Hi, the regional grid operator and two bridge authorities are tendering next year for a folding inspection quadcopter with a steadied zoom camera under the nose. Their crews drive to a pylon or bridge, unfold it, look the structure over and go home. I expect about 100 aircraft a year across the contracts.

It has to fly 45 minutes, and they want that with a 3 kg payload aboard as well. Payloads come as boxes up to 140 x 90 x 80 mm with four M4 threads in the base, 40 x 60 mm apart. Ready to fly without payload it must stay under 30 kg. Folded, it goes into a van rack of 950 x 750 x 850 mm. The vans charge 51.8 V packs, and their generators are sized for a hover draw of 2.8 kW without payload. It works from -40 to 50 °C, in wind up to 15 m/s, and gets caught in showers. The camera must see from straight down to 45° above the horizon, and stay 200 mm clear of the ground when parked on rough grass. One person has to set it up and change packs without tools in five minutes.

Being public buyers, they score repair and safety on paper. A crew must be able to change a motor with hex keys, and the stop must cut the rotors even if the autopilot hangs. Parts and assembly should stay below 14,000 euros, or we lose on price. We have our own assembly, electronics bench and small machine shop, plus the usual suppliers: castings, composites, plastics, boards, springs, sheet metal, profiles, printed parts, forgings, rubber and coatings.

## Design

Flight time, payload and the 30 kg limit pull against each other, so I start there. The other load cases are full thrust on one arm, and a hard landing, which I take as 3 g on one skid.

**Lift against battery**

Hover power falls as the discs grow. With 34 inch rotors, each lifts 67 N at 2500 rpm and takes 2.3 N m. Four of them need 4 x 2.3 x 262 rad/s = 2.4 kW at the shafts, or about 2.8 kW from the battery at 86% efficiency. That lifts 27.3 kg, a little over my 26 kg mass budget. With 28 inch rotors the draw would rise to 2.8 x 34/28 = 3.4 kW, past the generators' limit, and 45 minutes would take 2.55 kWh.

Two 24 Ah packs at 51.8 V hold 2.49 kWh and weigh 9.6 kg. With 12% kept in reserve they give 47 minutes empty. With 3 kg on top of those 27.3 kg, power rises by a factor of (30.3/27.3)^1.5 to 3.3 kW, and the time falls to about 40 minutes. A third pack would weigh 4.8 kg and bring the aircraft to 30.8 kg, so I keep two and report the shortfall. Both must grow to 27 Ah: the extra 1.2 kg stays within the 27.3 kg above, and 2.8 kWh x 0.88 / 3.27 kW gives 45 minutes with payload. Their room under the hatch has to be worked out, and the frame made lighter if it comes out over its budget.

At 3900 rpm a rotor lifts 160 N for 5.4 N m. The bought motor gives 4.5 N m rated and 9 peak, so it drives the propeller directly, at full speed only for seconds. Total thrust is 640 N, 2.25 times the loaded weight of 284 N. In a 15 m/s wind, an assumed drag area of 0.25 m² gives 34 N, a lean of about 7°. Large slow rotors yaw weakly, so each pod leans 6° about its arm. In hover that adds 67 x sin 6° x 0.81 m = 5.7 N m to the 2.3 N m of reaction torque, for 0.5% of the lift.

**Arms that must pass each other**

The motors stand 1640 mm apart on the diagonal. The hinges on one side are 584 mm apart, and each arm reaches 517 mm to the far edge of its motor. Folded flat along the body, front and rear arms would collide. Arms that unplug would pass, but leave loose pieces and open connectors in the rain. I tilt the fold axes by 20° instead: front arms go back and up through 125°, rear arms forward and down through 130°.

Each hinge closes on two end faces, with a 6 mm pivot on one side and a hand lever on the other. A screwed collar would be stiffer, but slow in gloves. The lever's hook is a 4.5° cam. Its slope of 0.08 is below a friction of 0.15, so the arm's pull cannot open it. About 100 N on the lever draws the faces together with 1.5 kN. An eccentric pin sets this and takes up wear, and a sprung catch guards against shaking.

At full thrust, less the pod's 17 N, the hinge sees 143 x 0.465 = 66 N m. The part about the tilted fold axis, 23 N m, asks 0.37 kN of the hook at 61 mm from the pivot on the front arms; on the rear arms it presses the hinge shut. The larger part bends across the faces. I expect them to stay closed in hover but one edge to relieve at full thrust, so the loads this puts on hook and pivot must be worked out before the joint gets its load test.

The arm tube is 40 x 1.5 mm aluminium 7075. Where the cross pins weaken it, the stress is about 45 MPa. Carbon tube for arms, legs and skids would save 0.8 kg and buy two minutes. The price aim decides for aluminium in legs and skids, but the arms need carbon for their stiffness, as the weak spots at the end show.

**A frame at a hundred a year**

Two 2 mm plates of 7075, 60 mm apart, hold the milled arm roots between them. Each root has eight M4 screws and four 5 mm dowels. The arm's moment at the dowels, 76 N m, becomes 1.2 kN in each plate, or about 62 MPa of bearing under each dowel. Bent side beams tie the plates together. Sheet parts are cut by laser and bent, with no tooling. Pod clamps and arm sleeves start as extrusions, because most of their outline is one constant section, and milling does the rest.

The upper and lower shells and the hatch are formed ASA with a 1.8 mm wall. Laminated shells take hours of handwork each, and injection moulds of this size would never pay back. Forming asks for draft and sloping sides round the hatch's bed. Small curved pieces, such as the nose panel, cowls and gimbal arms, are printed in PA12. The blades are worth a mould: 800 a year, 400 of each hand, which must match in shape and weight. They are PA6-GF30, with the thick root cored so that it cools evenly.

**Motor, cold and repair**

The steel magnet ring is shrunk on an aluminium spigot 101 mm across. From 20 to -40 °C the spigot shrinks about 0.07 mm more than the ring, which can use up the whole of a loose shrink fit, so retaining compound carries the torque. The shaft runs in two 6001 bearings. Three sleeved pins plug the motor into its speed controller, and four M4 screws from below hold the stack. That makes the motor change a hex-key job with no soldering.

**Camera and legs**

The gimbal has three hollow-shaft motors, rated 0.1 N m and 0.2 at peak. The largest imbalance is the 40 g pitch motor, 39 mm off the roll axis, which asks 0.015 N m. Leads run through the shafts, and hard stops at ±152° in yaw and ±87° in roll keep them from winding up. Four rubber balls isolate the gimbal. The legs are 30 x 1 mm tube, splayed 20°. The payload hangs 150 mm ahead of the rotors' centre and moves the mass centre about 16 mm forward, so in a 3 g landing on one skid the front leg takes 116/155 of 853 N, about 640 N. At 136 mm from the socket's mouth that is 87 N m, or 137 MPa in bending.

**Wiring, assembly and access**

Each arm carries two power leads and a cable for CAN and the stop through the hinge's 35 mm bore, with three loose turns in the tube as slack for folding. The stop is a wired loop to the speed controllers' enable inputs, through a switch under the tail and a relay in the radio. The loop's 5 V comes by way of the autopilot, so losing that supply also cuts the rotors, but the autopilot's software has no part in it.

Roots and most of the electronics go on the lower plate, and the upper plate closes over them. Lower shell, payload rack and legs follow, then the arms, packs, upper shell with hatch, gimbal and antennas. Blades come last. For a pack change, a quarter-turn knob frees the hatch, two stays hold it open, and the packs are held by buckled straps and hand plugs. The payload slides into its rack from the side and is held by four M4 thumb screws, which come with the aircraft, since cap screws would take a hex key. If they worked loose, the box could slide out of the rack's open sides, so a buckled strap closes each. The thumb screws, like the payload, are not in the model, and must be added to its parts list.

**Check**

- 45 minutes: 47 by calculation without payload, but a hover draw 4% higher would use that up, so to be tested, also with cold packs; missed with 3 kg (about 40; 45 with 27 Ah packs, without margin and only on the mass budget).
- Payload: met. For the 140 x 90 x 80 mm box the rack leaves 142 mm between its straps, 107 between its walls and 87 in height, and its floor has holes 40 x 60 mm apart for the four thumb screws. No release until these have stayed tight through the loaded flight.
- Mass: 26 kg by budget against 30, to be weighed. If the parts come out 1.5 kg heavier, as their drawn volumes suggest, it reaches 28.7 kg with the larger packs, too near the limit to call met on an estimate. It then hovers just above 2.8 kW, or at 3.0 kW with the larger packs, which then give only 42 minutes with payload. In that case 1.4 kg must come out, the arm tubes' 0.4 included.
- Folded size: about 835 x 650 x 745 mm with the blades laid back, which fits the rack's 950 x 750 x 850; an estimate to be measured on the first aircraft.
- Voltage: met, 51.8 V. Hover draw: 2.8 kW estimated, with no margin, to be tested.
- Wind, and -40 to 50 °C: to be tested. At 50 °C the air is a tenth thinner than at 20 and hover takes about 5% more: 2.9 kW, and 43 minutes with payload even on 27 Ah packs. Unless the buyers set both limits for mild air, which is still to be asked, about 1 kg more must come out of the aircraft.
- Showers: to be tested. Seal, foam bulkhead and four drains shed rain, but the body is not sealed.
- Camera view: met. The gimbal pitches ±90°, and the nose blocks the centre line only above about 64°. At wide zoom it may enter the picture earlier.
- Ground clearance: met on level ground, 224 mm at the worst roll angle against 200. Rough grass has the other 24 mm for humps and sinking skids; if a trial shows that to be too little, the legs must be longer.
- Five-minute setup: no tools needed to unfold it, change packs or fit the payload. Time to be tested.
- Motor change with hex keys: met.
- Independent stop: met in the wiring, to be proved on the aircraft.
- Cost: not costed, so the 14,000 euros stay open until parts and assembly are priced, with the carbon parts and larger packs. Aluminium legs, skids and sheet, formed shells and bought electronics serve it; carbon blades and arm tubes work against it.

The weak spots are in the rotors and arms. I estimate that the blade root uses about nine tenths of its moist fatigue strength, that flutter begins only about 10% above full speed, and that the arms' first bending mode lies near hover speed. All three need runs on a test stand before anyone flies it near people. A thrown blade can kill, so the blades must be carbon fibre in epoxy instead of PA6-GF30, at a higher price, with root and flutter worked out again. With the larger packs, only 0.1 kg can go into the arms before the hover draw passes 2.8 kW; in aluminium that is 0.15 mm of wall, which lifts the mode by about 4%. So the four arm tubes must be carbon fibre, 0.6 kg instead of 1.0 at the same wall, and the wall chosen anew, counting the hinge's give, so that the mode lies clear of hover speed, empty and loaded.

The model below does not have these changes yet:

- Blades and arms: no release until both are changed and proved on the stand.
- 27 Ah packs: no release until they fit, the aircraft weighs no more than 27.3 kg with them (26.4 if the buyers' limits also hold at 50 °C), and the loaded flight time is flown.

design.py (build123d, millimetres) builds the pieces and their assembly, and ends with product, the parts list, where each made piece names the folder of its shop programs. Its other words: bodies: what moves as one, the first standing still; joins: how the copies of a body hold; joints: a tree, each at 0 in the pose drawn; after: joints that move first; holds_by: the pair that keeps a setting, or hand, or load; stops: copies that meet at the end of a range; loops: pins that close a linkage; springs: their two ends; cables: drawn only; order: each copy with the way it comes from, and how far; show: about six seconds of the product at work; along: threaded on before the wire is fixed; yearly: how many are made in a year; spec: the ratings, loads, sizes and flows of such a product; drives: what moves each axis; tools: tool points with their payload; balances: it walks, flies, swims or balances; tolerances: datums, sizes and fits that matter, by piece. Part 1 of 5:

FILE: design.py
"""Folding inspection quadcopter, 1640 mm motor diagonal. The nose points to -y; left is -x."""

import functools
import math

from build123d import *


# ---- Arms: x runs out along the tube from the hinge's parting face
ARM_Z = 484
SEAM_X, SEAM_Y = 216, 292
ARM_ANGLE, ARM_LENGTH = 37.5, 465
HINGE_ROLL = 20  # front arms fold back and up, rear arms forward and down
POD_LEAN = 6  # about the tube, for yaw
FOLD, REAR_FOLD = 125, 130  # the rear arms tuck their pods in under the body
TUBE_D, TUBE_WALL = 40, 1.5
TUBE_START, TUBE_PAST = 4, 24
TUBE_NOTCH_L, TUBE_NOTCH_Z = 32, 11  # way out for the leads
PLUG_D, PLUG_L, PLUG_BORE = TUBE_D - 2 * TUBE_WALL - 0.15, 36, 33.5
CROSS_PIN_X, CROSS_PIN_D, CROSS_PIN_L = 22, 5, 5  # one from each side; they stop on the plug and leave the bore to the leads

# ---- Arm hinge: pivot on +y, latch on -y
HINGE_R, HINGE_BORE, HINGE_FLAT = 23, 35, 23.3
MOUTH_R = 2  # where the leads leave each half
PIVOT_Y, KNUCKLE_R, KNUCKLE_H, EAR_H, PIVOT_D, PIVOT_L = 31, 7.5, 7.9, 15.2, 6, 30
EAR_FILLET = 7.5
STOP_X = -KNUCKLE_R * math.tan(math.radians(FOLD / 2))
BLOCK_X, BLOCK_W, BLOCK_H = (-88, -50), 58, 60
BLOCK_BORE, NECK_BORE, BLOCK_THREAD = (54, -54), (40, -20), 9.2  # diameter and where it ends
BLOCK_SCREWS, BLOCK_PINS = ([(x, y) for x in along for y in (-23, 23)] for along in ((-82, -56), (-69,)))
DOWEL_D, DOWEL_L, DOWEL_DEPTH = 5, 10, 9  # they carry the arm's moment into the plates
SLEEVE_L, SLEEVE_RIB = 62, 9
SLEEVE_SCREWS = [(42.5, 28), (54.5, 28)]
SLIT, SLIT_SAW, SLIT_END = 1.6, 50, (48, 41)
BUSH_D, BUSH_L, FLANGE_D, FLANGE_T, PIVOT_SPRING_H = 8, 6.5, 15, 1, 1.25
CHEEK_Z, BUSH_R = KNUCKLE_H - FLANGE_T, BUSH_D / 2 + 0.02
BUSH_SIDE = [(BUSH_R - 0.3, -BUSH_L), (BUSH_R, 0.3 - BUSH_L), (BUSH_R, 0), (FLANGE_D / 2, 0), (FLANGE_D / 2, FLANGE_T)]
LUG_H, LUG_R, LATCH_Y, LATCH_PIN_D = 6, 5, -30, 5
LEVER_X, HOOK_X, CATCH_X = -11, 12, 70
NIP, HOOK_CAM, HOOK_W, LIP_PLAY = 0.03, 1.8, 5.6, 0.4  # shut, the hook is drawn into its pin and the sleeve into the root by the nip
HOOK_SEAT, HOOK_THROW, HOOK_SLOT, HOOK_LOCK_R, HOOK_LOCK_ANGLE = 6, 0.4, (1.6, 1), 8, 20  # the eccentric hook pin and its set screw
HOOK_Y = LATCH_Y + HOOK_THROW
LEVER_H, LEVER_GAP, LEVER_IN, LEVER_WEB, LEVER_OUT = 11, 6.2, -24.5, -35.5, -38
LEVER_HEEL, LEVER_END, LEVER_OPEN, LUG_SLOPE = -19, 81, 50, 46.5
LIP_X, LIP_Y = 53, -31  # the sleeve's lip for the catch
CATCH_TRAVEL, CATCH_TIP, CATCH_SEAT, CATCH_PIN_D = 3.5, 89, 57.5, 3
CATCH_H = LEVER_GAP - 0.05
SPRING_D, SPRING_WIRE, SPRING_FREE, SPRING_COILS, SPRING_BORE = 4.5, 0.5, 15, 9, 5
SPRING_L = CATCH_X - CATCH_PIN_D / 2 - CATCH_SEAT

# ---- Pod: origin on the tube's axis, under the motor
CLAMP_X, CLAMP_R, CLAMP_RAW_BORE = (-50, 42), 23.5, 39.3
CLAMP_LUG_X, CLAMP_LUG_W, CLAMP_LUG_Z, CLAMP_SLIT = (-45, 23), 16, -32, 2
CLAMP_SCREWS = [(x, -27) for x in (-38, -11, 16)]
CLAMP_WINDOWS, CLAMP_LOCKS = (-28, 19), (-13, 5)
LOCK_ROLLS, LOCK_HOLE = (HINGE_ROLL + POD_LEAN, HINGE_ROLL - POD_LEAN), 3.1  # the tube's holes set each pod's lean: front pods take the inner ones, rear pods the outer
SADDLE_Z, CASE_Z, LID_Z, MOTOR_Z = 22, 26, 44, 47
STACK_R, STACK_THREAD, LID_THREAD = 32, 11.2, 7
STACK_SCREWS = [(STACK_R * math.cos(math.radians(a)), STACK_R * math.sin(math.radians(a))) for a in (60, 120, 240, 300)]
CASE_X, CASE_W, CASE_WALL = (-84, 42), 65, 2
LID_SCREWS = [(-75, -27), (-75, 27)]
HOOD_X, HOOD_W, HOOD_Z, HOOD_WALL = (-83, -55), 44, 59, 2.5
LEAD_SLOT = (7, 30, 16)  # centre, length, width
ESC_X, ESC_Z = (-78, -14), CASE_Z + CASE_WALL + 12
PHASE_HOLES, PHASE_D, PHASE_HOLE = [(-42, y) for y in (-8.5, 0, 8.5)], 5, 6.5  # the motor's three sleeved pins plug into the controller as it is set down
PHASE_Z = (ESC_Z - 9, 48, 55)  # a pin's tip, and the floor and rim of its solder cup

# ---- Motor 9616: z as on the pod
MOTOR_R, RING_BORE_R, RING_Z = 52, 50.5, (56.5, 78.5)
STATOR_R, STATOR_BORE_R, STATOR_Z, SLOTS, POLES = 48, 35, (59, 75), 36, 42
COIL_Z = STATOR_Z[0] - 2.2
SHAFT_D, BEARING_D, BEARING_W, SPACER_L = 12, 28, 8, 11  # two 6001 bearings
BEARING_Z = (MOTOR_Z, MOTOR_Z + BEARING_W + SPACER_L)
BELL_Z, HUB_Z, BELL_RECESS = BEARING_Z[1] + BEARING_W + SPACER_L, 91, (21, 40, 2)
VENTS, VENT_Z, VENT_CUTTER, VENT_R = 18, (80, 84), 13.5, 54.5
SPIGOT_R = RING_BORE_R + 0.045  # the ring is shrunk on over retaining compound, which holds it when the cold shrinks the spigot
PILOT_D, HUB_CIRCLE, HUB_SINK = 17, 31, (7.5, 3.5)  # the screws' heads are sunk, clear of the folded blades
BASE_SPOKES, INLET_W, INLET_R, INLET_Z = 6, 14, (28, 42), 52  # air comes in, and rain runs out, under each window
BASE_BELOW = [(0, MOTOR_Z), (37, MOTOR_Z), (40, 52.5), (48.5, 52.5), (49, 53), (49, 55.5)]
BASE_ABOVE = [(0, 76), (17, 76), (17, 75), (34.5, 75), (34.97, 74.5), (34.97, 59), (37, 59), (37, 55.5), (49, 55.5)]
BASE_BORE = [(14.5, MOTOR_Z), (14, MOTOR_Z + 0.5), (14, 74), (12, 74), (12, 76)]
BELL_ABOVE = [(0, HUB_Z), (20, HUB_Z), (51.5, 87), (MOTOR_R, 86.5), (MOTOR_R, RING_Z[1])]
BELL_BELOW = [(50.2, 75.5), (SPIGOT_R, 75.9), (SPIGOT_R, RING_Z[1]), (MOTOR_R, RING_Z[1])]
BELL_BORE = [(48.5, 75.5), (48.5, BELL_Z), (6.5, BELL_Z), (5.975, BELL_Z + 0.5), (5.975, HUB_Z - 0.5), (6.5, HUB_Z)]
SHAFT_END, SHAFT_THREAD = MOTOR_Z + 0.4, 12.5
SHAFT_SIDE = [(5.5, SHAFT_END), (6, SHAFT_END + 0.5), (6, HUB_Z, 0.5), (PILOT_D / 2 - 0.015, HUB_Z), (PILOT_D / 2 - 0.015, HUB_Z + 3.5), (8, HUB_Z + 4)]

# ---- Propeller, 34 inch with 12 inch pitch
BOLT_X, HUB_T, HUB_W, EYE_R, EYE_T, SHIM_T, CAP_T, BLADE_BUSH_D = 31, 7, 25, 14.5, 8, 1, 8, 10
BLADE_Z = HUB_Z + HUB_T + SHIM_T + EYE_T / 2
WAVE_D, WAVE_H, BLADE_PLAY = 14, 3.2, 0.3  # pocket and fitted height of the wave spring that presses on each blade
CAP_Z, CAP_EDGE, CAP_STOP, CAP_STOP_X = BLADE_Z + EYE_T / 2 + SHIM_T + BLADE_PLAY, 3, 5, 12.4
BLADE_FOLD, BLADE_STOW, STOW_SKEW = 107, 88, 12
# span from the bolt, leading edge, trailing edge, angle, thickness, height of the mean line
BLADE_ROWS = [(5, 12.5, -12.5, 0, 7.6, 0), (16, 13.5, -13.5, 0.5, 7.6, 0), (30, 14.5, -18, 13, 7.6, 0), (50, 16, -28, 21, 6.5, -1), (76, 20, -40, 21, 5, -2), (108, 24, -39, 17, 4.7, -2.5),
              (150, 21, -36, 13.5, 4.5, -3), (220, 17, -32, 10.5, 4.4, -3), (300, 12, -28, 8.5, 3.6, -3), (356, 5, -24, 7.5, 2.5, -2), (383, -2, -19, 7, 2, -1), (397, -9, -14, 7, 1.4, 0)]
GROOVE_R, GROOVE_ARC, GROOVE_W, GROOVE_DEPTH, GROOVE_FILLET = 9.8, 210, 2.4, 3, 0.8  # cores the eye from above, round the back of its bore and clear of the neck
EYE_FACE_R, EYE_BEVEL = 11, 1.4  # beyond its washer the eye's underside, which the lift stretches, slopes into the neck without a step
FLUTE_Y, FLUTE_W, FLUTE_SKIN, FLUTE_DRAFT, FLUTE_END = (-8.4, -2.8, 2.8, 8.4), 2, 3.8, 2, 76  # the thick root is cored from below, along its fibres
BLADE_LAND = 0.7  # at both edges, for the mould's parting
ROTOR_POSE = (111, -103, 68, 115)

# ---- Lamp: z runs out along the arm
LAMP_R, LAMP_L, LAMP_SPIGOT, LAMP_WALL, LAMP_BOARD_Z, LAMP_BOARD_D = 21.5, 13, 13, 2.5, 3, 32
LAMP_POSTS, LAMP_HOLE, LAMP_PLUG, LAMP_SCREW_Z, LAMP_PEG_HOLE = [(0, -11.5), (0, 11.5)], 2.4, 8, -8, 3.1
LAMP_RAYS, LAMP_RAY_R, LAMP_RING_R, LAMP_GROOVE = 8, (10.5, 17), 7, (2.4, 0.7)  # the star of prisms on its face
BOARD_T = 1.6

# ---- Centre frame
PLATE_T = 2
LOWER_Z, UPPER_Z = ARM_Z - BLOCK_H / 2 - PLATE_T, ARM_Z + BLOCK_H / 2
FLOOR_Z, DECK_Z = LOWER_Z + PLATE_T, UPPER_Z + PLATE_T
SHEET_T, BEND_R = 1.5, 2
BEAM_X, BEAM_L, BEAM_FLANGE, BEAM_SCREW_X, BEAM_SCREW_Y = 110, 320, 25, 93, (-140, -48, 48, 140)
BEAM_SCREWS = [(s * BEAM_SCREW_X, y) for s in (-1, 1) for y in BEAM_SCREW_Y]
STANDOFFS = [(s * x, y) for x, y in ((58, -318), (40, 250)) for s in (-1, 1)]
POST_L = 22
TRAY_Y, TRAY_W, TRAY_L, TRAY_LIP = 46, 204, 246, 16
PACK, PACK_X, PAD = (97, 240, 118), 49.5, (30, 230, 5)
STRAP_Y, STRAP_W, STRAP_T, STRAP_SLOT_X = (-22, 114), 25, 1.5, 72
PDB_Y, PDB, PDB_LIFT = 78, (164, 112), 10
PDB_HOLES = [(s * x, y) for s in (-1, 1) for x, y in ((76, -14), (76, 14), (18, -24))]
PDB_ARM_X, PDB_TERMINALS, PDB_CAN = 56, [(x, 6) for x in (-42, -16, 16, 42)], (27, 47)
PDB_HUB_Y, PDB_STOP_X, PDB_OUTLETS = -26, 9.5, [(x, -47) for x in (-12, 0, 12)]
XT90_PITCH, XT90_REACH, XT90_HOLE = 10.9, 24.6, 3.8  # pins of the XT90PW-M, from its mouth
PILOT_Y, PILOT_PLATE = -72, (98, 78)  # flight controller
PILOT_MOUNTS = [(x, y) for x in (-40, 40) for y in (-30, 30)]
CONVERTERS, CONVERTER_PITCH = [(x, -160) for x in (-32, 0, 32)], 44
RADIO_Y, RECEIVER_Y, RADAR_Y, MODULE_PITCH = -235, 262, -347, 56
SOCKETS, SOCKET, SOCKET_PITCH = [(-50, 218), (50, 218)], (30, 16), 40
SWITCH_AT, SWITCH_HOLE = (30, 310), 7.2  # under the tail
WHIPS, WHIP_HOLE, SMA_D = [(-75, 300), (75, 300)], 6.5, 6.35  # the radio's antennas hang under the tail, clear of plates and packs
SENSORS, SENSOR_PITCH, LEAD_Z = [(-43, 184), (43, 184)], 11, 484  # current sensors on the packs' plus leads
LOOM_HOLES, LOOM_HOLE = [(0, -190), (0, 228)], 18
LOOM_D, TIE_X, TIE_W, TIE_T = 13, -122, 4.8, 1.3  # each arm's sleeved loom is tied up under the deck

WAIST, SKIN, SEAM_GAP = 527, 1.8, 0.3
BAND_H, BAND_STEP, BAND_SLOPE, BAND_DRAFT = 11.5, 1.3, 3, 1.5
BODY_W, TAIL_Y = 172, 418
PANEL_Z, NOTCH_Z, LEG_OPENING_Z, VENT_FLOOR = BAND_H + BAND_SLOPE + 1.5, LOWER_Z - WAIST - 3, LOWER_Z - WAIST + 2, 110  # where the openings end
ROOF_Z, BELLY = 173, LOWER_Z - POST_L - SKIN
WAIST_PLAN = [(0, -416, 1500), (161, -406, 50), (BODY_W, -190, 2000), (BODY_W, 190, 1200), (156, TAIL_Y, 52)]
ROOF_PLAN = [(0, -382, 1500), (154, -376, 48), (164, -190, 2000), (164, 190, 1200), (141, 396, 50)]
KEEL_PLAN = [(0, -358, 1500), (131, -350, 44), (158, -190, 600), (158, 190, 600), (134, 362, 44)]
CREST_Y, CREST_Z, CROWN_R, SHOULDER_R, BILGE_R = 335, 154.5, 6400, 42, 34
HATCH_W, HATCH_END, HATCH_GAP, RECESS, RECESS_SLOPE = 116, 318, 1.5, 3.9, 28
OPENING_W, OPENING_Y, SEAL_W = 106, (-345, 310), 6
HATCH_AXIS, HATCH_KNUCKLE_R, TONGUE_W, KNUCKLE_END, HATCH_OPEN = (-392.5, 74), 6.5, 50, 110, 98
HATCH_FOOT = HATCH_AXIS[1] + 11
HINGE_PAD, HINGE_TOP = 2.5, HATCH_FOOT + 24
RIB_X, RIB_T, RIB_DEPTH, RIB_Y = 100, 3, 20, (-369, 308)
RIB_IN = RIB_X - RIB_T
STAY_PIVOT, STAY_PIN, STAY_T, STAY_W, STAY_SLOT, STAY_NOTCH = (-300, 112), (-262, 92), 3, 14, 5.2, 5  # y and z on the hatch and on the bracket
STAY_SHOULDER, STAY_WASHER, STAY_HOLE = 4, 0.8, 4.1
STAY_X = RIB_IN - STAY_WASHER - STAY_SHOULDER / 2
STAY_FOOT, STAY_FOOT_X, STAY_FOOT_PITCH = (90, 15), 88, 74
STAY_FEET = [(a * STAY_FOOT_X, STAY_PIN[0] + b * STAY_FOOT_PITCH / 2) for a in (-1, 1) for b in (-1, 1)]
BULKHEAD_Y, BULKHEAD_T, BULKHEAD_HOLE = -326, 8, (4, 24)
GRIPS, GRIP_D, GRIP_PITCH = [(-71, 292), (71, 292)], 21, 33
KNOB_H, KNOB_BORE, KNOB_RECESS, FINGER_T, STRIKE_Y = 9.3, 5.1, (10.5, 4.6), 3, 311
STRIKE_L, STRIKE_W, STRIKE_RAMP = 20, 12, (5.5, 1.1)  # the knob's finger rides up the ramp and squeezes the seal
KNOB_TURN, KNOB_PIN_R, STOP_PIN_D, CLINCH_SHANK = 90, 10, 2, 0.9  # a pin in the finger runs in a slot of the plate; the screw's shoulder seats on the nut's shank
EYE_Z, EYE_W, EYE_Y = 42, 46, -394  # pilot camera and its hood
NOSE_FEET, NOSE_FOOT_Y, CHIN_SCREW_Z = [(-103, -372), (103, -372)], -393, -21
CHIN_Y, CHIN_TONGUE = -347, 40
CHIN_PLAN = [(119, -430), (107, CHIN_Y, 9), (-107, CHIN_Y, 9), (-119, -430)]
COWL_X, COWL_Y, VENT_AT = (88, 133), (350, 398), (110, 374)
RAIL_L, RAIL_H, RAIL_T, RAIL_WALL, RAIL_SINK, RAIL_SCREW_Y, SEAM_SCREW_Z = 260, 11, 11, 1.5, 3.3, 100, 5.5
RAIL_SCREWS = [(x, y) for x in (-RAIL_SCREW_Y, RAIL_SCREW_Y) for y in (-SEAM_SCREW_Z, SEAM_SCREW_Z)]
LUG_W, LUG_T, LUG_HIGH, LUG_THREAD, LUG_SCREWS = 24, 14, 20, 8, [(-9, -7), (-9, 7)]
LUG_THREADS = [(0, WAIST - DECK_Z + s * SEAM_SCREW_Z) for s in (-1, 1)]
MAST_D, MAST_L, MAST_FLANGE_D, ANTENNA_CIRCLE, COAX_Z = 16, 100, 29, 22, 90
MAST_BORE, MAST_FOOT, MAST_DRAIN, COAX_D, COAX_HOLE, COAX_X, LATCH_HOLE = 13, 12, 2.5, 1.8, 6, 166, 9
MAST_ALONG, MAST_ACROSS = BLOCK_SCREWS[-1][0], 37  # beside each rear root block
BRACKET_W, BRACKET_T, BRACKET_Y = 20, 6, (-BLOCK_W / 2, MAST_ACROSS + 9)
BRACKET_HOLES, MAST_Z = [(0, y) for x, y in BLOCK_SCREWS if x == MAST_ALONG], DECK_Z + BRACKET_T
MAST_SIDE = [(MAST_D / 2 - 0.5, 0), (MAST_D / 2, 0.5), (MAST_D / 2, MAST_L - 3), (MAST_FLANGE_D / 2, MAST_L - 3), (MAST_FLANGE_D / 2, MAST_L)]

# ---- Landing gear: z runs up the leg from the skid's axis
SKID_X, SKID_L, LEG_Y, LEG_SPLAY = 288, 730, (-55, 100), 20
LEG_D, LEG_WALL = 30, 1
BOOT_R, BOOT_L, BOOT_END, BOOT_SLANT, BOOT_WALL, BOOT_GROOVES = 21, 66, 35, 38, 5.5, (41, 49, 57)
LEG_REACH = (LOWER_Z - BOOT_R) / math.cos(math.radians(LEG_SPLAY))
SOCKET_PAD, SOCKET_L, SOCKET_BOLT, SOCKET_R, SOCKET_FLAT, SOCKET_SAW = 14, 60, 48, 18.5, 17, 80
SOCKET_TOP, SOCKET_BORE, SOCKET_SAW_Z, SOCKET_THREAD = (19, 26), 25, -SOCKET_L - 12, 7.2
SOCKET_PITCHES, LEG_BLOCK, LEG_BLOCK_WALL, LEG_BLOCK_SCREWS = (20, 40), (30, 50), 2, [(0, -9), (0, 9)]
SOCKET_SCREWS = [(a * SOCKET_PITCHES[0] / 2, b * SOCKET_PITCHES[1] / 2) for a in (-1, 1) for b in (-1, 1)]
LEG_START, LEG_END = 15.5, LEG_REACH - 12
TEE_R, TEE_L, TEE_H, TEE_EAR, TEE_SEAT, TEE_GAP = 18, 34, 54, 4.5, 17, 0.2
TEE_EARS, TEE_BOLTS = [(-25, 25), (25, 25)], [(0, 0), (0, 42)]

# ---- Gimbal: origin in the middle of the camera
GIMBAL_Y, GIMBAL_Z, CAMERA_POSE = -296, 277, 24
GIMBAL_POSTS = [(x, y) for x in (-14, 14) for y in (-33, 33)]
DAMPER_L, DAMPER_Y, WING_ANGLE, WING_W, WING_X, WING_L = 17, 33, 42, 18, 24, 44
HANGER_Z = BELLY - GIMBAL_Z - SHEET_T
YAW_Z, NECK_Z, ROLL_Y, PITCH_X = 98, 127, 58, 46  # the three stators' faces, and the top of the base
SERVO_D, SERVO_L, SERVO_BORE, STATOR_CIRCLE, ROTOR_CIRCLE = 32, 14, 6, 19, 12
CAN_R, BALL_R, BARREL_R, BARREL_Y, YOKE_X, YOKE_H, YOKE_SPLIT = 18.5, 33.5, 23.5, -36, 50, 24, -28
NECK_CIRCLE = 41
CUP_R, CUP_BORE, NECK_W, NECK_T = 21, 38.4, 17, 16
NECK_WAY = [(0, YAW_Z - SERVO_L - 0.5), (42, YAW_Z - SERVO_L - 0.5, 24), (ROLL_Y + 8, 51, 24), (ROLL_Y + 8, 0)]  # the outer faces of yaw arm and yoke
YOKE_WAY = [(0, ROLL_Y - SERVO_L), (33, ROLL_Y - SERVO_L, 9), (YOKE_X, ROLL_Y - SERVO_L - 17, 9), (YOKE_X, 0)]
DUCT_W, DUCT_DEPTH, COVER_W, COVER_T, COVER_PAST, NECK_COVER_Y, YOKE_COVER_X = 4.2, 5.4, 9, 1.2, 6, 21.5, 17  # the leads are laid in grooves, whose covers are bedded in peelable silicone
YAW_STOP, YAW_PIN_R, YAW_PIN_L, ROLL_STOP, ROLL_LUG = 152, 17.6, 10, 87, (19, 26, 6)  # hard stops, 2 degrees past the controller's limits, keep the leads from winding up
IDLER_SEAT, IDLER_STUB, IDLER_W = 32.04, 20, 7  # for a 6804 bearing; both are machined after printing
GIMBAL_BASE_SIDE = [(23, NECK_Z), (23, 111), (28, 111), (29, 110), (29, YAW_Z + 1), (28, YAW_Z)]
GIMBAL_BASE_BORE = [(18, NECK_Z), (18, YAW_Z + 8), (14, YAW_Z + 8), (14, YAW_Z + 3), (4, YAW_Z + 3), (4, YAW_Z)]
BEZEL_FRONT = [(BARREL_R, 0), (BARREL_R, 4), (BARREL_R - 1, 5), (20, 5), (20, 4), (11, 1), (11, 0)]
BEZEL_BACK = [(13, 0), (13, -3), (21, -3), (21.4, -2.6), (21.4, 0)]
RACK_Y, RACK_L, RACK_H, RACK_W, RACK_FLOOR_W, RACK_FLANGE = -150, 110, 89, 214, 160, 14
RACK_SLOTS, RACK_STRAP_Z = (72, 81), 24.5  # a strap closes each open side, low enough to keep in a flat box
RACK_POSTS = [(x, y) for x in (-62, 62) for y in (-RACK_L / 2 - 9, RACK_L / 2 + 9)]
BELLY_POSTS = [(x, y + GIMBAL_Y) for x, y in GIMBAL_POSTS] + [(x, y + RACK_Y) for x, y in RACK_POSTS] + [(-62, 228), (62, 228)]
BELLY_HOLES, BELLY_HOLE = [(-80, -316), (80, -316), (0, 60), (0, 300)], 14  # drains
PORT_AT, PORT_HOLE, PORT_DROP, GIMBAL_LEAD, CRADLE_HOLE = (0, -236), 8.2, 17, 4, 14  # the gimbal's sealed M8 socket, IEC 61076-2-104, and its lead

# ---- Threads: pitch, clearance hole, head of a cap screw, key
PITCH = {2: 0.4, 2.5: 0.45, 3: 0.5, 4: 0.7, 5: 0.8, 6: 1, SMA_D: 0.706, 8: 1}  # the last two: 1/4-36 and the fine M8 of plugs
CLEAR = {2: 2.4, 2.5: 2.9, 3: 3.4, 4: 4.5, 5: 5.5, 6: 6.6}
HEAD = {2: 3.8, 2.5: 4.5, 3: 5.5, 4: 7, 5: 8.5, 6: 10}
KEY = {2: 1.5, 2.5: 2, 3: 2.5, 4: 3, 5: 4, 6: 5}
CLINCH_HOLE = 5.4
PRESS, RUN, SLIP = 0.02, 0.03, 0.15  # a pressed pin's hole is smaller by the first; a running pin's and a clamped tube's are larger by the others

UP, DOWN = (Align.CENTER, Align.CENTER, Align.MIN), (Align.CENTER, Align.CENTER, Align.MAX)
CUT, COMMON = Mode.SUBTRACT, Mode.INTERSECT


# ================================================================ Helpers

def sin(degrees):
    return math.sin(math.radians(degrees))


def cos(degrees):
    return math.cos(math.radians(degrees))


def tan(degrees):
    return math.tan(math.radians(degrees))


def circle_of(d, count, start=0):
    return [(d / 2 * cos(start + 360 * k / count), d / 2 * sin(start + 360 * k / count)) for k in range(count)]


def outline(*corners, inset=0):
    """A face through corners (x, y) or (x, y, radius); inset shrinks a convex one."""
    if sum(a[0] * b[1] - a[1] * b[0] for a, b in zip(corners, corners[1:] + corners[:1])) < 0:
        corners = corners[::-1]
    points, turns, edges = [Vector(*c[:2]) for c in corners], [], []
    for k, corner in enumerate(corners):
        back, on = ((points[(k + step) % len(points)] - points[k]).normalized() for step in (-1, 1))
        half, inward = back.get_angle(on) / 2, (back + on).normalized()
        tip, radius = points[k] + inward * (inset / sin(half)), corner[2] - inset if len(corner) > 2 else 0
        turns.append((tip + back * (radius / tan(half)), tip + inward * (radius / sin(half) - radius), tip + on * (radius / tan(half))))
    for turn, following in zip(turns, turns[1:] + turns[:1]):
        if (turn[0] - turn[2]).length > 1e-6:
            edges.append(Edge.make_three_point_arc(*turn))
        if (turn[2] - following[0]).length > 1e-6:
            edges.append(Edge.make_line(turn[2], following[0]))
    return Face(Wire(edges))


def both_sides(half):
    """The corners of a shape that is symmetric about x = 0, from those of its right half."""
    return [*half, *((-c[0], *c[1:]) for c in half[::-1] if c[0])]


def window(x0, x1, y0, y1, radius):
    return outline((x0, y0, radius), (x1, y0, radius), (x1, y1, radius), (x0, y1, radius))


def brick(x, y, z):
    return Solid.make_box(x[1] - x[0], y[1] - y[0], z[1] - z[0], Plane((x[0], y[0], z[0])))


def prism(face, z0, z1, plane=Plane.XY):
    return Solid.extrude(plane.offset(z0) * face, plane.z_dir * (z1 - z0))


def turned(*profile):
    """A solid of revolution about z, from corners (r, z)."""
    return Solid.revolve(Plane.XZ * outline(*profile), 360, Axis.Z)


def sleeve(outer, bore, length, lead=0.3):
    """A plain bush on z = 0, all edges broken."""
    a, b = bore / 2, outer / 2
    return turned((a + lead, 0), (b - lead, 0), (b, lead), (b, length - lead), (b - lead, length), (a + lead, length), (a, length - lead), (a, lead))


def holes(plane, places, d, depth):
    """Drills the piece in hand, from the plane against its normal."""
    with Locations(*[plane.location * Pos(*p) for p in places]):
        Cylinder(d / 2, depth, align=DOWN, mode=CUT)


def tapped(plane, places, d, depth):
    """Blind threads, with room for the tap below them."""
    holes(plane, places, d, depth)
    holes(plane, places, d - PITCH[d], depth + 2 * PITCH[d])


def level(z):
    return Plane.XY.offset(z)


def under(z):
    """The plane at z, seen from below; its y is the piece's -y."""
    return Plane((0, 0, z), x_dir=(1, 0, 0), z_dir=(0, 0, -1))


def pierced(face, *cuts):
    """A sheet's face less windows, and holes given as (d, places)."""
    with BuildSketch() as sheet:
        add(face)
        for cut in cuts:
            if isinstance(cut, tuple):
                with Locations(*cut[1]):
                    Circle(cut[0] / 2, mode=CUT)
            else:
                add(cut, mode=CUT)
    return sheet.sketch.face()


def past_bend(angle):
    """Where a leg's underside lies, seen from the start of its bend (x along the bend, y outward)."""
    pivot = SHEET_T + BEND_R if angle > 0 else -BEND_R
    return Pos(0, 0, pivot) * Rot(angle, 0, 0) * Pos(0, 0, -pivot)


def folded(face, legs, at=Location()):
    """The solids of a bent sheet. A leg is (start of its bend, spans along it, angle, face, its own legs)."""
    solids = [at * prism(face, 0, SHEET_T)]
    for start, spans, angle, leg, further in legs:
        axis = Axis((0, 0, SHEET_T + BEND_R if angle > 0 else -BEND_R), (math.copysign(1, angle), 0, 0))
        solids += [at * start * Solid.revolve(Plane.XZ * window(a, b, 0, SHEET_T, 0), abs(angle), axis) for a, b in spans]
        solids += folded(leg, further, at * start * past_bend(angle))
    return solids


def edge_at(distance, heading):
    """The start of a bend that lies that far from the origin, in that direction from +y."""
    return Rot(0, 0, heading) * Pos(0, distance, 0)


# ================================================================ Where things sit

CORNERS = [(-1, -1), (1, -1), (-1, 1), (1, 1)]
ARM_NAMES = ["front left", "front right", "rear left", "rear right"]
ARMS = [Pos(sx * SEAM_X, sy * SEAM_Y, ARM_Z) * Rot(0, 0, 90 - sx * 90 + sx * sy * ARM_ANGLE) for sx, sy in CORNERS]
TUBES = [arm * Rot(sx * HINGE_ROLL, 0, 0) for arm, (sx, sy) in zip(ARMS, CORNERS)]
HINGES = [tube * Rot(180 * (sx == sy), 0, 0) for tube, (sx, sy) in zip(TUBES, CORNERS)]
PODS = [arm * Pos(ARM_LENGTH, 0, 0) * Rot(sx * sy * POD_LEAN, 0, 0) for arm, (sx, sy) in zip(ARMS, CORNERS)]
ROTORS = [pod * Rot(0, 0, turn) for pod, turn in zip(PODS, ROTOR_POSE)]
EYES = [rotor * Rot(0, 0, turn) * Pos(BOLT_X, 0, BLADE_Z) for rotor in ROTORS for turn in (0, 180)]
ANTICLOCKWISE = (0, 3)
LAMPS = [pod * Pos(CLAMP_X[1], 0, 0) * Rot(0, 90, 0) for pod in PODS]
LEGS = [Pos(s * SKID_X, y, BOOT_R) * Rot(0, 0, 90 - s * 90) * Rot(0, -LEG_SPLAY, 0) for s in (-1, 1) for y in LEG_Y]
SKIDS = [Pos(s * SKID_X, 0, BOOT_R) * Rot(0, -s * LEG_SPLAY, 0) for s in (-1, 1)]
SOCKET_X = SKID_X - LEG_REACH * sin(LEG_SPLAY)
LEG_TOPS = [(s * SOCKET_X, y) for s in (-1, 1) for y in LEG_Y]
LEG_SCREWS = [(a + x, b + y) for a, b in LEG_TOPS for x, y in SOCKET_SCREWS]
BLOCK_HOLES = [(a + x, b + y) for a, b in LEG_TOPS for x, y in LEG_BLOCK_SCREWS]
ROOT_SCREWS, ROOT_PINS = ([tuple((arm * Pos(*p)).position)[:2] for arm in ARMS for p in places] for places in (BLOCK_SCREWS, BLOCK_PINS))
HOOK_LOCK = Plane(Pos(HOOK_X, HOOK_Y) * Rot(0, 0, -HOOK_LOCK_ANGLE) * Pos(HOOK_LOCK_R, 0) * Rot(0, 90, 0))
BRACKETS = [ARMS[k] * Pos(MAST_ALONG, 0, DECK_Z - ARM_Z) * Rot(0, 0, turn) for k, turn in ((2, 0), (3, 180))]
MASTS = [tuple((bracket * Pos(0, MAST_ACROSS, 0)).position)[:2] for bracket in BRACKETS]
SHELL = Pos(0, 0, WAIST)
BAND_X, LUG_SET = BODY_W + BAND_STEP, SKIN + (WAIST - DECK_Z) * tan(BAND_DRAFT)
SIDE_LUGS = [Rot(0, 0, turn) * Pos(BAND_X - LUG_SET, y, 0) for turn in (180, 0) for y in (-RAIL_SCREW_Y, RAIL_SCREW_Y)]
LUGS = [*SIDE_LUGS, Rot(0, 0, 90) * Pos(TAIL_Y + BAND_STEP - LUG_SET, 0, 0)]
LUG_HOLES = [tuple((lug * Pos(*p)).position)[:2] for lug in LUGS for p in LUG_SCREWS]
GIMBAL = Pos(0, GIMBAL_Y, GIMBAL_Z)
CAMERA = GIMBAL * Rot(-CAMERA_POSE, 0, 0)
# each gimbal motor stands on its stator's face, with its rotor along +z
SERVOS = [GIMBAL * Pos(0, 0, YAW_Z) * Rot(180, 0, 0), GIMBAL * Pos(0, ROLL_Y, 0) * Rot(90, 0, 0), GIMBAL * Pos(PITCH_X, 0, 0) * Rot(0, -90, 0)]
SERVO_ROTORS = [SERVOS[0] * Rot(0, 0, 90), SERVOS[1] * Rot(0, 0, 180), CAMERA * Pos(PITCH_X, 0, 0) * Rot(0, -90, 0)]
STATOR_HOLES, ROTOR_HOLES = circle_of(STATOR_CIRCLE, 3, 270), circle_of(ROTOR_CIRCLE, 3)
WING = Pos(0, 0, HANGER_Z) * edge_at(WING_X, -90) * past_bend(-WING_ANGLE) * Pos(0, WING_L, -DAMPER_L)
DAMPERS = [GIMBAL * Rot(0, 0, turn) * WING * Pos(x, 0, 0) for turn in (0, 180) for x in (-DAMPER_Y, DAMPER_Y)]
PILOT_DAMPERS = [Pos(x, y + PILOT_Y, FLOOR_Z) for x, y in PILOT_MOUNTS]
CONVERTER_SCREWS = [(x, y + s * CONVERTER_PITCH / 2) for x, y in CONVERTERS for s in (-1, 1)]
RADAR_SCREWS, RADIO_SCREWS, RECEIVER_SCREWS = ([(s * MODULE_PITCH / 2, y) for s in (-1, 1)] for y in (RADAR_Y, RADIO_Y, RECEIVER_Y))
PLUG_SCREWS = [(x + s * SOCKET_PITCH / 2, y) for x, y in SOCKETS for s in (-1, 1)]
SENSOR_SCREWS = [(x + s * SENSOR_PITCH / 2, y) for x, y in SENSORS for s in (-1, 1)]
PDB_SCREWS = [(x, y + PDB_Y) for x, y in PDB_HOLES]
TRAY_SCREWS = [p for p in BEAM_SCREWS if abs(p[1] - TRAY_Y) < TRAY_L / 2]
PACK_Z = DECK_Z + SHEET_T + PAD[2]


def on_arm(end, along, across, radius):
    """A plate's corner beside a right-hand root block; end is -1 in front, 1 behind."""
    return (SEAM_X + along * cos(ARM_ANGLE) - across * sin(ARM_ANGLE), end * (SEAM_Y + along * sin(ARM_ANGLE) + across * cos(ARM_ANGLE)), radius)


def roof(y):
    """Height of the shell's crown above the waist."""
    return CREST_Z - CROWN_R + math.sqrt(CROWN_R**2 - (y - CREST_Y) ** 2)


def on_roof(x, y):
    return Pos(x, y, roof(y)) * Rot(math.degrees(math.asin((CREST_Y - y) / CROWN_R)), 0, 0)


# ================================================================ Shells and hatch

def plan(corners, z, inset, panels=1):
    """A level section; each of its edges gives that many panels of a loft."""
    edges = outline(*both_sides(corners), inset=inset).outer_wire().edges()
    return Pos(0, 0, z) * Face(Wire([edge.trim(k / panels, (k + 1) / panels) for edge in edges for k in range(panels)]))


def waist(way, inset, panels=1):
    """The sections of the band, from a little past the seam up (1) or down (-1)."""
    step = BAND_H - 0.15 * inset
    return [plan(WAIST_PLAN, way * z, inset - out, panels) for z, out in (*((z, BAND_STEP - z * tan(BAND_DRAFT)) for z in (-5 - inset, step)), (step + BAND_SLOPE, 0))]


def sky(drop, half, end=440):
    """All that lies above the crown, lowered by drop."""
    with BuildPart() as air:
        with BuildSketch(Plane.YZ):
            with BuildLine():
                crown = ThreePointArc(*[(y, roof(y) - drop) for y in (-440, 0, end)])
                Polyline(crown @ 1, (end, 220), (-440, 220), crown @ 0)
            make_face()
        extrude(amount=half, both=True)
    return air.part


@functools.cache
def hood(inset):
    """The body above the waist, inset from its skin."""
    with BuildPart() as body:
        loft([*waist(1, inset), plan(ROOF_PLAN, ROOF_Z, inset)], ruled=True)
        add(sky(inset, 200), mode=CUT)
        fillet(body.faces().sort_by(Axis.Z)[-1].edges(), SHOULDER_R - inset)
    return body.part


@functools.cache
def hull(inset):
    """The body below the waist, inset from its skin."""
    with BuildPart() as body:
        keel = [(x, y + math.copysign(0.35 * inset, y), radius) for x, y, radius in KEEL_PLAN]  # nose and tail lean more than the sides
        loft([*waist(-1, inset, 5), plan(keel, BELLY - WAIST + inset, 0.82 * inset, 5)], ruled=True)
        fillet(body.faces().sort_by(Axis.Z)[0].edges(), BILGE_R - inset)
    return body.part


def recessed_hood(inset):
    """The hatch's bed has sloping sides, which the hot sheet can follow."""
    rise = RECESS + SKIN + 1
    run, reach = rise / tan(RECESS_SLOPE), inset * tan(RECESS_SLOPE / 2) - 2
    bed = sky(RECESS + inset, HATCH_W + reach + run, HATCH_END + reach + run)
    floor = bed.faces().filter_by(GeomType.CYLINDER)[0]
    return hood(inset).cut(bed.solid().chamfer(run, rise, floor.edges().filter_by_position(Axis.Y, -400, 400), floor))


def hatch_opening():
    wide = HATCH_W + HATCH_GAP + SKIN / 4
    return outline(*both_sides([(wide, -440), (wide, OPENING_Y[0] - 10, 10), (OPENING_W, OPENING_Y[0], 3), (OPENING_W, OPENING_Y[1], 10)]))


def vent_openings():
    return [window(s * VENT_AT[0] - 15, s * VENT_AT[0] + 15, VENT_AT[1] - 10, VENT_AT[1] + 10, 9.5) for s in (-1, 1)]


def seam_holes(z):
    """The planes from which a shell's band is drilled."""
    return [Plane(lug * Pos(LUG_SET + 1, 0, z) * Rot(0, 90, 0)) for lug in LUGS]


def coax_holes():
    return [Plane((math.copysign(BODY_W, x), y, MAST_Z + COAX_Z - 14 - WAIST), z_dir=(x, 0, 0)) for x, y in MASTS]


def make_upper_shell():
    with BuildPart() as shell:
        add(recessed_hood(0))
        add(recessed_hood(SKIN), mode=CUT)
        split(bisect_by=level(SEAM_GAP / 2))
        add(prism(hatch_opening(), PANEL_Z, 200), mode=CUT)
        add([prism(vent, VENT_FLOOR, 200) for vent in vent_openings()], mode=CUT)
        holes(level(CREST_Z + 1), [(0, CREST_Y)], LATCH_HOLE, 5)
        for plane in seam_holes(SEAM_SCREW_Z):
            holes(plane, [(0, 0)], CLEAR[3], 5)
        for plane in coax_holes():
            holes(plane, [(0, 0)], COAX_HOLE, 18)
    return shell.part


def arm_notches():
    return [Pos(0, 0, -ARM_Z) * arm * window(-116, 10, -BLOCK_W / 2 - 2, BLOCK_W / 2 + 2, 9) for arm in ARMS]


def leg_openings():
    return [window(*sorted((s * 106, s * 190)), y - 28, y + 28, 9) for s in (-1, 1) for y in LEG_Y]


def chin_opening(inset=0):
    return outline(*CHIN_PLAN, inset=inset)


def make_lower_shell():
    with BuildPart() as shell:
        add(hull(0))
        add(hull(SKIN), mode=CUT)
        split(bisect_by=level(-SEAM_GAP / 2), keep=Keep.BOTTOM)
        add([prism(notch, NOTCH_Z, 1) for notch in arm_notches()], mode=CUT)
        add([prism(opening, -110, LEG_OPENING_Z) for opening in leg_openings()], mode=CUT)
        add(prism(chin_opening(), -110, -PANEL_Z), mode=CUT)
        holes(level(BELLY - WAIST + 3), BELLY_POSTS, CLEAR[4], 4)
        holes(level(BELLY - WAIST + 3), BELLY_HOLES, BELLY_HOLE, 4)
        holes(level(BELLY - WAIST + 3), [SWITCH_AT], SWITCH_HOLE, 4)
        holes(level(BELLY - WAIST + 3), WHIPS, WHIP_HOLE, 4)
        holes(level(BELLY - WAIST + 3), [PORT_AT], PORT_HOLE, 4)
        for plane in seam_holes(-SEAM_SCREW_Z):
            holes(plane, [(0, 0)], CLEAR[3], 5)
    return shell.part


def grip_screws():
    return [(x + s * GRIP_PITCH / 2, y) for x, y in GRIPS for s in (-1, 1)]


def make_hatch():
    with BuildPart() as hatch:
        add(hood(0))
        add(brick((-HATCH_W, HATCH_W), (-440, HATCH_END), (HATCH_FOOT, 200)), mode=COMMON)
        add(hood(SKIN), mode=CUT)
        holes(level(CREST_Z + 1), GRIPS, GRIP_D, 6)
        holes(level(CREST_Z + 1), grip_screws(), CLEAR[2], 6)
    return hatch.part


def hatch_line(x):
    """The plane at x whose normal is the hatch's axis."""
    return Plane((x, *HATCH_AXIS), x_dir=(0, 1, 0), z_dir=(1, 0, 0))


def make_hatch_hinge():
    y, z = HATCH_AXIS
    with BuildPart() as hinge:
        add(brick((-KNUCKLE_END, KNUCKLE_END), (-440, -366), (HATCH_FOOT + 2, HINGE_TOP)))
        add(hood(SKIN + HINGE_PAD), mode=CUT)
        strap = outline((y - 4, z), (y + 6, z), (y + 10, z + 18), (y - 4, z + 18))
        add([prism(strap, *sorted((s * (TONGUE_W + 0.4), s * KNUCKLE_END)), Plane.YZ) for s in (-1, 1)])
        add(hood(SKIN), mode=COMMON)
        with Locations(hatch_line(TONGUE_W + 0.4).location, hatch_line(-KNUCKLE_END).location):
            Cylinder(HATCH_KNUCKLE_R, KNUCKLE_END - TONGUE_W - 0.4, align=UP)
        holes(hatch_line(HATCH_W), [(0, 0)], 4.2, 2 * HATCH_W)
    return hinge.part


def make_hatch_rib():
    """Lies flat: x along the body, y up. Its front end is notched over the hinge."""
    plane = Plane.YZ.offset(RIB_X)
    skin, pad = (plane.to_local_coords(section(hood(inset), plane, mode=Mode.PRIVATE).face()) for inset in (SKIN, SKIN + HINGE_PAD))
    with BuildPart() as rib:
        with BuildSketch():
            add(skin & window(RIB_Y[0], RIB_Y[1], 0, 200, 0))
            add(pad & window(RIB_Y[0] - 15, RIB_Y[0] + 1, HATCH_FOOT + 11, 200, 0))
            add(Pos(0, -RIB_DEPTH) * skin, mode=CUT)
        extrude(amount=RIB_T, dir=(0, 0, 1))
        holes(level(RIB_T), [STAY_PIVOT], STAY_HOLE, RIB_T)
    return rib.part


def make_cross_rib():
    """Hands the knob's force to the two long ribs."""
    with BuildPart() as rib:
        extrude(window(0.1 - RIB_IN, RIB_IN - 0.1, -RIB_DEPTH, 0, 0), RIB_T)
    return rib.part


def make_hatch_stay():
    """Lies flat, y up. With the hatch open, its weight drops the notch over the bracket's pin; the two stays hold 10 N m with 80 N each, and are lifted to close."""
    axis, pin = Vector(HATCH_AXIS), Vector(STAY_PIN)
    shut, wide = ((axis + (Vector(STAY_PIVOT) - axis).rotate(Axis.Z, angle) - pin).length for angle in (0, HATCH_OPEN))
    side, r, end = STAY_W / 2, STAY_SLOT / 2, wide + 10
    with BuildPart() as stay:
        extrude(pierced(outline((-side, -side, side), (end, -side, 5), (end, side + STAY_NOTCH, 5), (wide - 10, side + STAY_NOTCH, 5), (wide - 25, side, 20), (-side, side, side)),
                        outline((shut - 5, -r, r), (wide + r + 1, -r, r), (wide + r + 1, r + STAY_NOTCH, r), (wide - r - 2, r + STAY_NOTCH, r), (wide - r - 1, r, 0.5), (shut - 5, r, r)),
                        (STAY_SLOT, [(0, 0)])), STAY_T)
    return stay.part


def stay_bracket_sheet():
    """The web lies on z = 0, with y up from the deck."""
    (length, width), bend, high = STAY_FOOT, SHEET_T + BEND_R, STAY_PIN[1] + WAIST - DECK_Z
    web = pierced(outline(*both_sides([(length / 2, bend), (length / 2, 14, 10), (6, high + 7, 6)])), outline((-29, 18, 5), (29, 18, 5), (0, 90, 5)), (STAY_HOLE, [(0, high)]))
    foot = pierced(outline(*both_sides([(length / 2, 0), (length / 2, width, 4)])), (CLINCH_HOLE, [(s * STAY_FOOT_PITCH / 2, RIB_IN + SHEET_T - bend - STAY_FOOT_X) for s in (-1, 1)]))
    return web, [(edge_at(-bend, 180), [(-length / 2, length / 2)], 90, foot, [])]


def make_stay_bracket():
    with BuildPart() as bracket:
        add(folded(*stay_bracket_sheet()))
    return bracket.part


def make_bulkhead():
    """Closed-cell foam across the body, from the deck to the hatch: it closes the seal's open end, and rain that enters at the nose runs down to the drains. Lies flat, y up."""
    plane, top = Plane.XZ.offset(-BULKHEAD_Y), roof(BULKHEAD_Y) - SKIN
    inside = plane.to_local_coords(section(recessed_hood(SKIN), plane, mode=Mode.PRIVATE).face())
    with BuildPart() as wall:
        with BuildSketch():
            add(inside & window(-200, 200, 1, 200, 0))
            add(window(-OPENING_W, OPENING_W, DECK_Z - WAIST, top, 0))
            add([window(*sorted((s * (STAY_X - STAY_T), s * (RIB_X + 0.5))), top - RIB_DEPTH - 1.5, 200, 1) for s in (-1, 1)], mode=CUT)
        extrude(amount=BULKHEAD_T, dir=(0, 0, 1))
        holes(level(BULKHEAD_T), [BULKHEAD_HOLE], 6, BULKHEAD_T)
    return wall.part


def nose_face(y, z=EYE_Z):
    """The upright plane at y, seen from the front."""
    return Plane((0, y, z), x_dir=(1, 0, 0), z_dir=(0, -1, 0))


def funnel(front, back, y0, y1):
    return Solid.make_loft([(nose_face(y) * window(-w / 2, w / 2, -w / 2, w / 2, 3)).outer_wire() for w, y in ((front, y0), (back, y1))])


def make_nose_panel():
    y, z = HATCH_AXIS
    foot = PANEL_Z + 0.5
    with BuildPart() as panel:
        add(prism(outline(*both_sides([(HATCH_W, foot), (HATCH_W, z - 8), (TONGUE_W, z - 8), (TONGUE_W, z + 8)])), 0, 70, nose_face(-360, 0)))
        add(hood(SKIN + 2.5), mode=CUT)
        add([brick((x - 7, x + 7), (-430, at + 7), (foot, z - 20)) for x, at in NOSE_FEET])
        add(prism(outline((y - 12, z - 16), (y - 5, z - 16), (y + 6, z - 4), (y + 6, z + 4, 3), (y - 12, z + 6)), -TONGUE_W, TONGUE_W, Plane.YZ))
        add(hood(0), mode=COMMON)
        for x, at in NOSE_FEET:
            add(brick((x - 7, x + 7), (NOSE_FOOT_Y, at + 7), (DECK_Z - WAIST, foot + 1)))
            add(brick((x - 7, x + 7), (NOSE_FOOT_Y, NOSE_FOOT_Y + 10), (CHIN_SCREW_Z - 5, DECK_Z - WAIST + 1)))
        add(funnel(EYE_W, EYE_W - 2, -412, EYE_Y + 4))
        add(funnel(EYE_W - 3, 18, -412.5, EYE_Y - 1), mode=CUT)
        with Locations(*[nose_face(EYE_Y).location * Rot(0, 0, turn) for turn in range(15, 360, 30)]):
            add(prism(outline((10, 0), (21, 0), (21, 17), (10, 4)), -0.5, 0.5, Plane.XZ))
        holes(nose_face(EYE_Y - 3), [(0, 0)], 14.3, 10)
        holes(hatch_line(TONGUE_W), [(0, 0)], 4.1, 2 * TONGUE_W)
        holes(under(DECK_Z - WAIST), [(x, -at) for x, at in NOSE_FEET], 5, 10)  # heat-set inserts
        holes(nose_face(NOSE_FOOT_Y, CHIN_SCREW_Z), [(x, 0) for x, at in NOSE_FEET], 4, 10)
    return panel.part

def make_chin_panel():
    top, tongue = -PANEL_Z - 0.5, BELLY - WAIST + 5
    screws = [(x, 0) for x, at in NOSE_FEET]
    with BuildPart() as panel:
        add(hull(0) & prism(chin_opening(0.5), -110, top))
        add(hull(SKIN + 0.6), mode=CUT)
        add(brick((-CHIN_TONGUE, CHIN_TONGUE), (CHIN_Y - 5, CHIN_Y + 6), (tongue, tongue + 2)))  # hooks over the belly
        add(brick((-CHIN_TONGUE, CHIN_TONGUE), (CHIN_Y - 3, CHIN_Y - 0.5), (tongue - 2, tongue)))
        add([hull(SKIN) & brick((x - 6, x + 6), (-430, NOSE_FOOT_Y), (CHIN_SCREW_Z - 5, top - 1)) for x, at in NOSE_FEET])
        holes(nose_face(-420, CHIN_SCREW_Z), screws, CLEAR[3], 30)
        holes(nose_face(-420, CHIN_SCREW_Z), screws, 6.2, 420 + NOSE_FOOT_Y - 4)
        holes(nose_face(-420, CHIN_SCREW_Z), [(0, 0)], 3, 30)
    return panel.part


def make_right_cowl():
    (x0, x1), (y0, y1) = COWL_X, COWL_Y
    top = CREST_Z + 1
    with BuildPart() as cowl:
        add(prism(outline((x0, 100), (x1 + 4, 100), (x1, top, 5), (x0, top, 2)), -y1, -y0, Plane.XZ))
        add(prism(outline((x0 + 2, 90), (x1 + 2.5, 90), (x1 - 2, top - 2, 3), (x0 + 2, top - 2)), 2 - y1, -y0 - 14, Plane.XZ), mode=CUT)
        add([brick((x0 + 6, x1 - 4), (y1 - 3, y1 + 1), (z, z + 3.5)) for z in (top - 8, top - 14.5)], mode=CUT)  # louvres
        add(hood(0), mode=CUT)
        add(brick((0, 200), (300, 440), (top - 32, 200)), mode=COMMON)
    return cowl.part


def make_left_cowl():
    with BuildPart() as cowl:
        add(mirror(make_right_cowl(), Plane.YZ, mode=Mode.PRIVATE))
    return cowl.part


def make_hatch_seal():
    """Hollow sponge strip on the shell's ledge, as squeezed; it takes 16 N in all."""
    with BuildPart() as seal:
        add(prism(window(-OPENING_W - SEAL_W, OPENING_W + SEAL_W, OPENING_Y[0] - 20, OPENING_Y[1] + SEAL_W, 10 + SEAL_W), 100, 200))
        add(prism(window(-OPENING_W, OPENING_W, -440, OPENING_Y[1], 10), 90, 210), mode=CUT)
        add(brick((-130, 130), (-440, OPENING_Y[0] + 8), (90, 210)), mode=CUT)
        add(sky(RECESS, 130), mode=COMMON)
        add(sky(SKIN, 130), mode=CUT)
    return seal.part


def make_hatch_grip():
    """z = 0 lies on the hatch's outer face."""
    with BuildPart() as grip:
        with BuildSketch(level(-SKIN)):
            Circle(GRIP_D / 2 + 2)
            SlotCenterToCenter(GRIP_PITCH, 7)
        extrude(amount=-8)
        Cylinder(GRIP_D / 2 - 0.3, 4, align=DOWN)
        holes(Plane.XY, [(0, 0)], GRIP_D - 3.4, 8)
        holes(level(-SKIN), [(-GRIP_PITCH / 2, 0), (GRIP_PITCH / 2, 0)], 1.7, 8)
    return grip.part


def make_hinge_cap():
    with BuildPart() as cap:
        add(sleeve(12, 3.98, 5.4))
    return cap.part


def make_latch_plate():
    with BuildPart() as plate:
        with BuildSketch():
            add(pierced(window(-56, 56, -14, 12, 4), (CLINCH_HOLE, [(0, 0)])))
            SlotArc(Edge.make_circle(KNOB_PIN_R, Plane.XY, 271, 269 + KNOB_TURN), STOP_PIN_D + 0.4, mode=CUT)
        extrude(amount=SHEET_T)
    return plate.part


def make_strike():
    end, (run, rise) = STRIKE_L / 2, STRIKE_RAMP
    with BuildPart() as strike:
        with BuildSketch():
            SlotOverall(STRIKE_L, STRIKE_W)
        extrude(amount=SHEET_T)
        add(prism(outline(*both_sides([(end, 0), (end, SHEET_T - rise), (end - run, SHEET_T)])), -STRIKE_W, STRIKE_W, Plane.XZ), mode=COMMON)
    return strike.part


def make_knob():
    with BuildPart() as knob:
        with BuildSketch():
            Circle(8)
        extrude(amount=KNOB_H)
        extrude(window(-4.5, 4.5, STRIKE_Y - CREST_Y - 2, 0, 4), FINGER_T)
        holes(level(KNOB_H), [(0, 0)], *KNOB_RECESS)
        holes(level(KNOB_H), [(0, 0)], KNOB_BORE, KNOB_H)
        holes(level(FINGER_T), [(0, -KNOB_PIN_R)], STOP_PIN_D - PRESS, FINGER_T)
    return knob.part


def make_side_rail():
    """z runs outward from the band, x along the body."""
    with BuildPart() as rail:
        extrude(window(-RAIL_L / 2, RAIL_L / 2, -RAIL_H, RAIL_H, 2), RAIL_T)
        for x0, x1 in ((-RAIL_L / 2 + 2, -RAIL_SCREW_Y - 6), (-RAIL_SCREW_Y + 6, RAIL_SCREW_Y - 6), (RAIL_SCREW_Y + 6, RAIL_L / 2 - 2)):
            extrude(window(x0, x1, RAIL_WALL - RAIL_H, RAIL_H - RAIL_WALL, 5.5), RAIL_T - RAIL_WALL, mode=CUT)
        holes(level(RAIL_T), RAIL_SCREWS, CLEAR[3], RAIL_T)
        holes(level(RAIL_T), RAIL_SCREWS, 6, RAIL_SINK)
    return rail.part


def make_shell_lug():
    """Stands on the deck, with its face x = 0 against the inside of the band."""
    with BuildPart() as lug:
        add(brick((-LUG_T, 0), (-LUG_W / 2, LUG_W / 2), (0, LUG_HIGH)))
        holes(Plane.YZ, LUG_THREADS, 3, LUG_T)
        tapped(under(0), LUG_SCREWS, 3, LUG_THREAD)
    return lug.part


def make_mast_bracket():
    """Lies on the deck, under the two outer screws of a rear root block."""
    with BuildPart() as bracket:
        add(brick((-BRACKET_W / 2, BRACKET_W / 2), BRACKET_Y, (0, BRACKET_T)))
        holes(level(BRACKET_T), [*BRACKET_HOLES, (0, MAST_ACROSS)], CLEAR[4], BRACKET_T)
    return bracket.part


def make_mast():
    with BuildPart() as mast:
        add(turned((0, 0), *MAST_SIDE, (0, MAST_L)))
        holes(level(MAST_L), [(0, 0)], MAST_BORE, MAST_L - MAST_FOOT)
        holes(level(MAST_FOOT), [(0, 0)], 4, MAST_FOOT)
        holes(level(MAST_L), circle_of(ANTENNA_CIRCLE, 3), CLEAR[2.5], 3)
        holes(Plane((-MAST_D / 2, 0, COAX_Z), z_dir=(-1, 0, 0)), [(0, 0)], COAX_HOLE, 4)
        holes(Plane((-MAST_D / 2, 0, MAST_FOOT + 1.5), z_dir=(-1, 0, 0)), [(0, 0)], MAST_DRAIN, 4)
    return mast.part


# ================================================================ Arm hinge

def hinge_section(pivot_rib, radius):
    """The round of a hinge half with its two ribs, seen along the arm."""
    with BuildSketch() as section:
        Circle(HINGE_R)
        Rectangle(PIVOT_Y + KNUCKLE_R, 2 * pivot_rib, align=(Align.MIN, Align.CENTER))
        Rectangle(LUG_R - LATCH_Y, 2 * LUG_H, align=(Align.MAX, Align.CENTER))
        fillet([v for v in section.vertices() if abs(Vector(v).length - HINGE_R) < 0.01 and abs(v.Y) > 1], radius)
    return section.sketch.face()


def knuckle(way):
    """Corners of a knuckle that reaches past the parting face, toward +x (1) or -x (-1)."""
    return [(0, PIVOT_Y - KNUCKLE_R), (way * KNUCKLE_R, PIVOT_Y - KNUCKLE_R, 5), (way * KNUCKLE_R, PIVOT_Y + KNUCKLE_R, KNUCKLE_R)]


def block_faces(hand):
    """The two faces of a root block that lie on the plates."""
    return [Plane(Rot(hand * HINGE_ROLL + turn, 0, 0) * Pos(0, 0, BLOCK_H / 2)) for turn in (0, 180)]


def knuckle_gap():
    """Its floor stops the folded arm."""
    return prism(window(20, 45, -KNUCKLE_H - 0.05, KNUCKLE_H + 0.05, 3.1), STOP_X, 10, Plane.YZ)


def mouth():
    """Rounds the edge of a hinge half's bore; z = 0 on its face."""
    r = HINGE_BORE / 2
    return turned((0, 1), (r + MOUTH_R, 1), (r + MOUTH_R, 0), (r, 0, MOUTH_R), (r, -MOUTH_R), (0, -MOUTH_R))


def arm_root(hand):
    back, face = BLOCK_X
    tip, rise = LATCH_Y - LUG_R, -HINGE_FLAT - LATCH_Y + LUG_R
    heel = LEVER_X - LUG_R * tan(LUG_SLOPE / 2)
    with BuildPart() as root:
        add(prism(hinge_section(EAR_H, EAR_FILLET), face, KNUCKLE_R, Plane.YZ))
        side = prism(outline((face - 1, -42), (face, -42), (face, -HINGE_FLAT, 5.5), (0, -HINGE_FLAT), *knuckle(1), (-17, PIVOT_Y + KNUCKLE_R, 4), (-36, HINGE_FLAT, 5.5),
                             (face, HINGE_FLAT, 5.5), (face, 42), (face - 1, 42)), -30, 30)
        lug = prism(outline((0, -20), (0, -23.7), (LEVER_X + 2.5, tip, LUG_R), (heel, tip, LUG_R), (heel - rise / tan(LUG_SLOPE), -HINGE_FLAT, 5.5), (-32, -HINGE_FLAT), (-32, -20)), -LUG_H, LUG_H)
        add(side.fuse(lug), mode=COMMON)
        add(Rot(hand * HINGE_ROLL, 0, 0) * prism(window(-BLOCK_W / 2, BLOCK_W / 2, -BLOCK_H / 2, BLOCK_H / 2, 1), back, face, Plane.YZ))
        add(knuckle_gap(), mode=CUT)
        holes(Plane.YZ, [(0, 0)], HINGE_BORE, -back)
        add(Plane.YZ * mouth(), mode=CUT)
        for d, end in (NECK_BORE, BLOCK_BORE):
            holes(Plane.YZ.offset(end), [(0, 0)], d, end - back)
        holes(level(EAR_H), [(0, PIVOT_Y)], PIVOT_D, 2 * EAR_H)
        holes(level(LUG_H), [(LEVER_X, LATCH_Y)], LATCH_PIN_D + RUN, 2 * LUG_H)
        for plane in block_faces(hand):
            tapped(plane, BLOCK_SCREWS, 4, BLOCK_THREAD)
            holes(plane, BLOCK_PINS, DOWEL_D - PRESS, DOWEL_DEPTH)
    return root.part


def make_left_root():
    return arm_root(1)
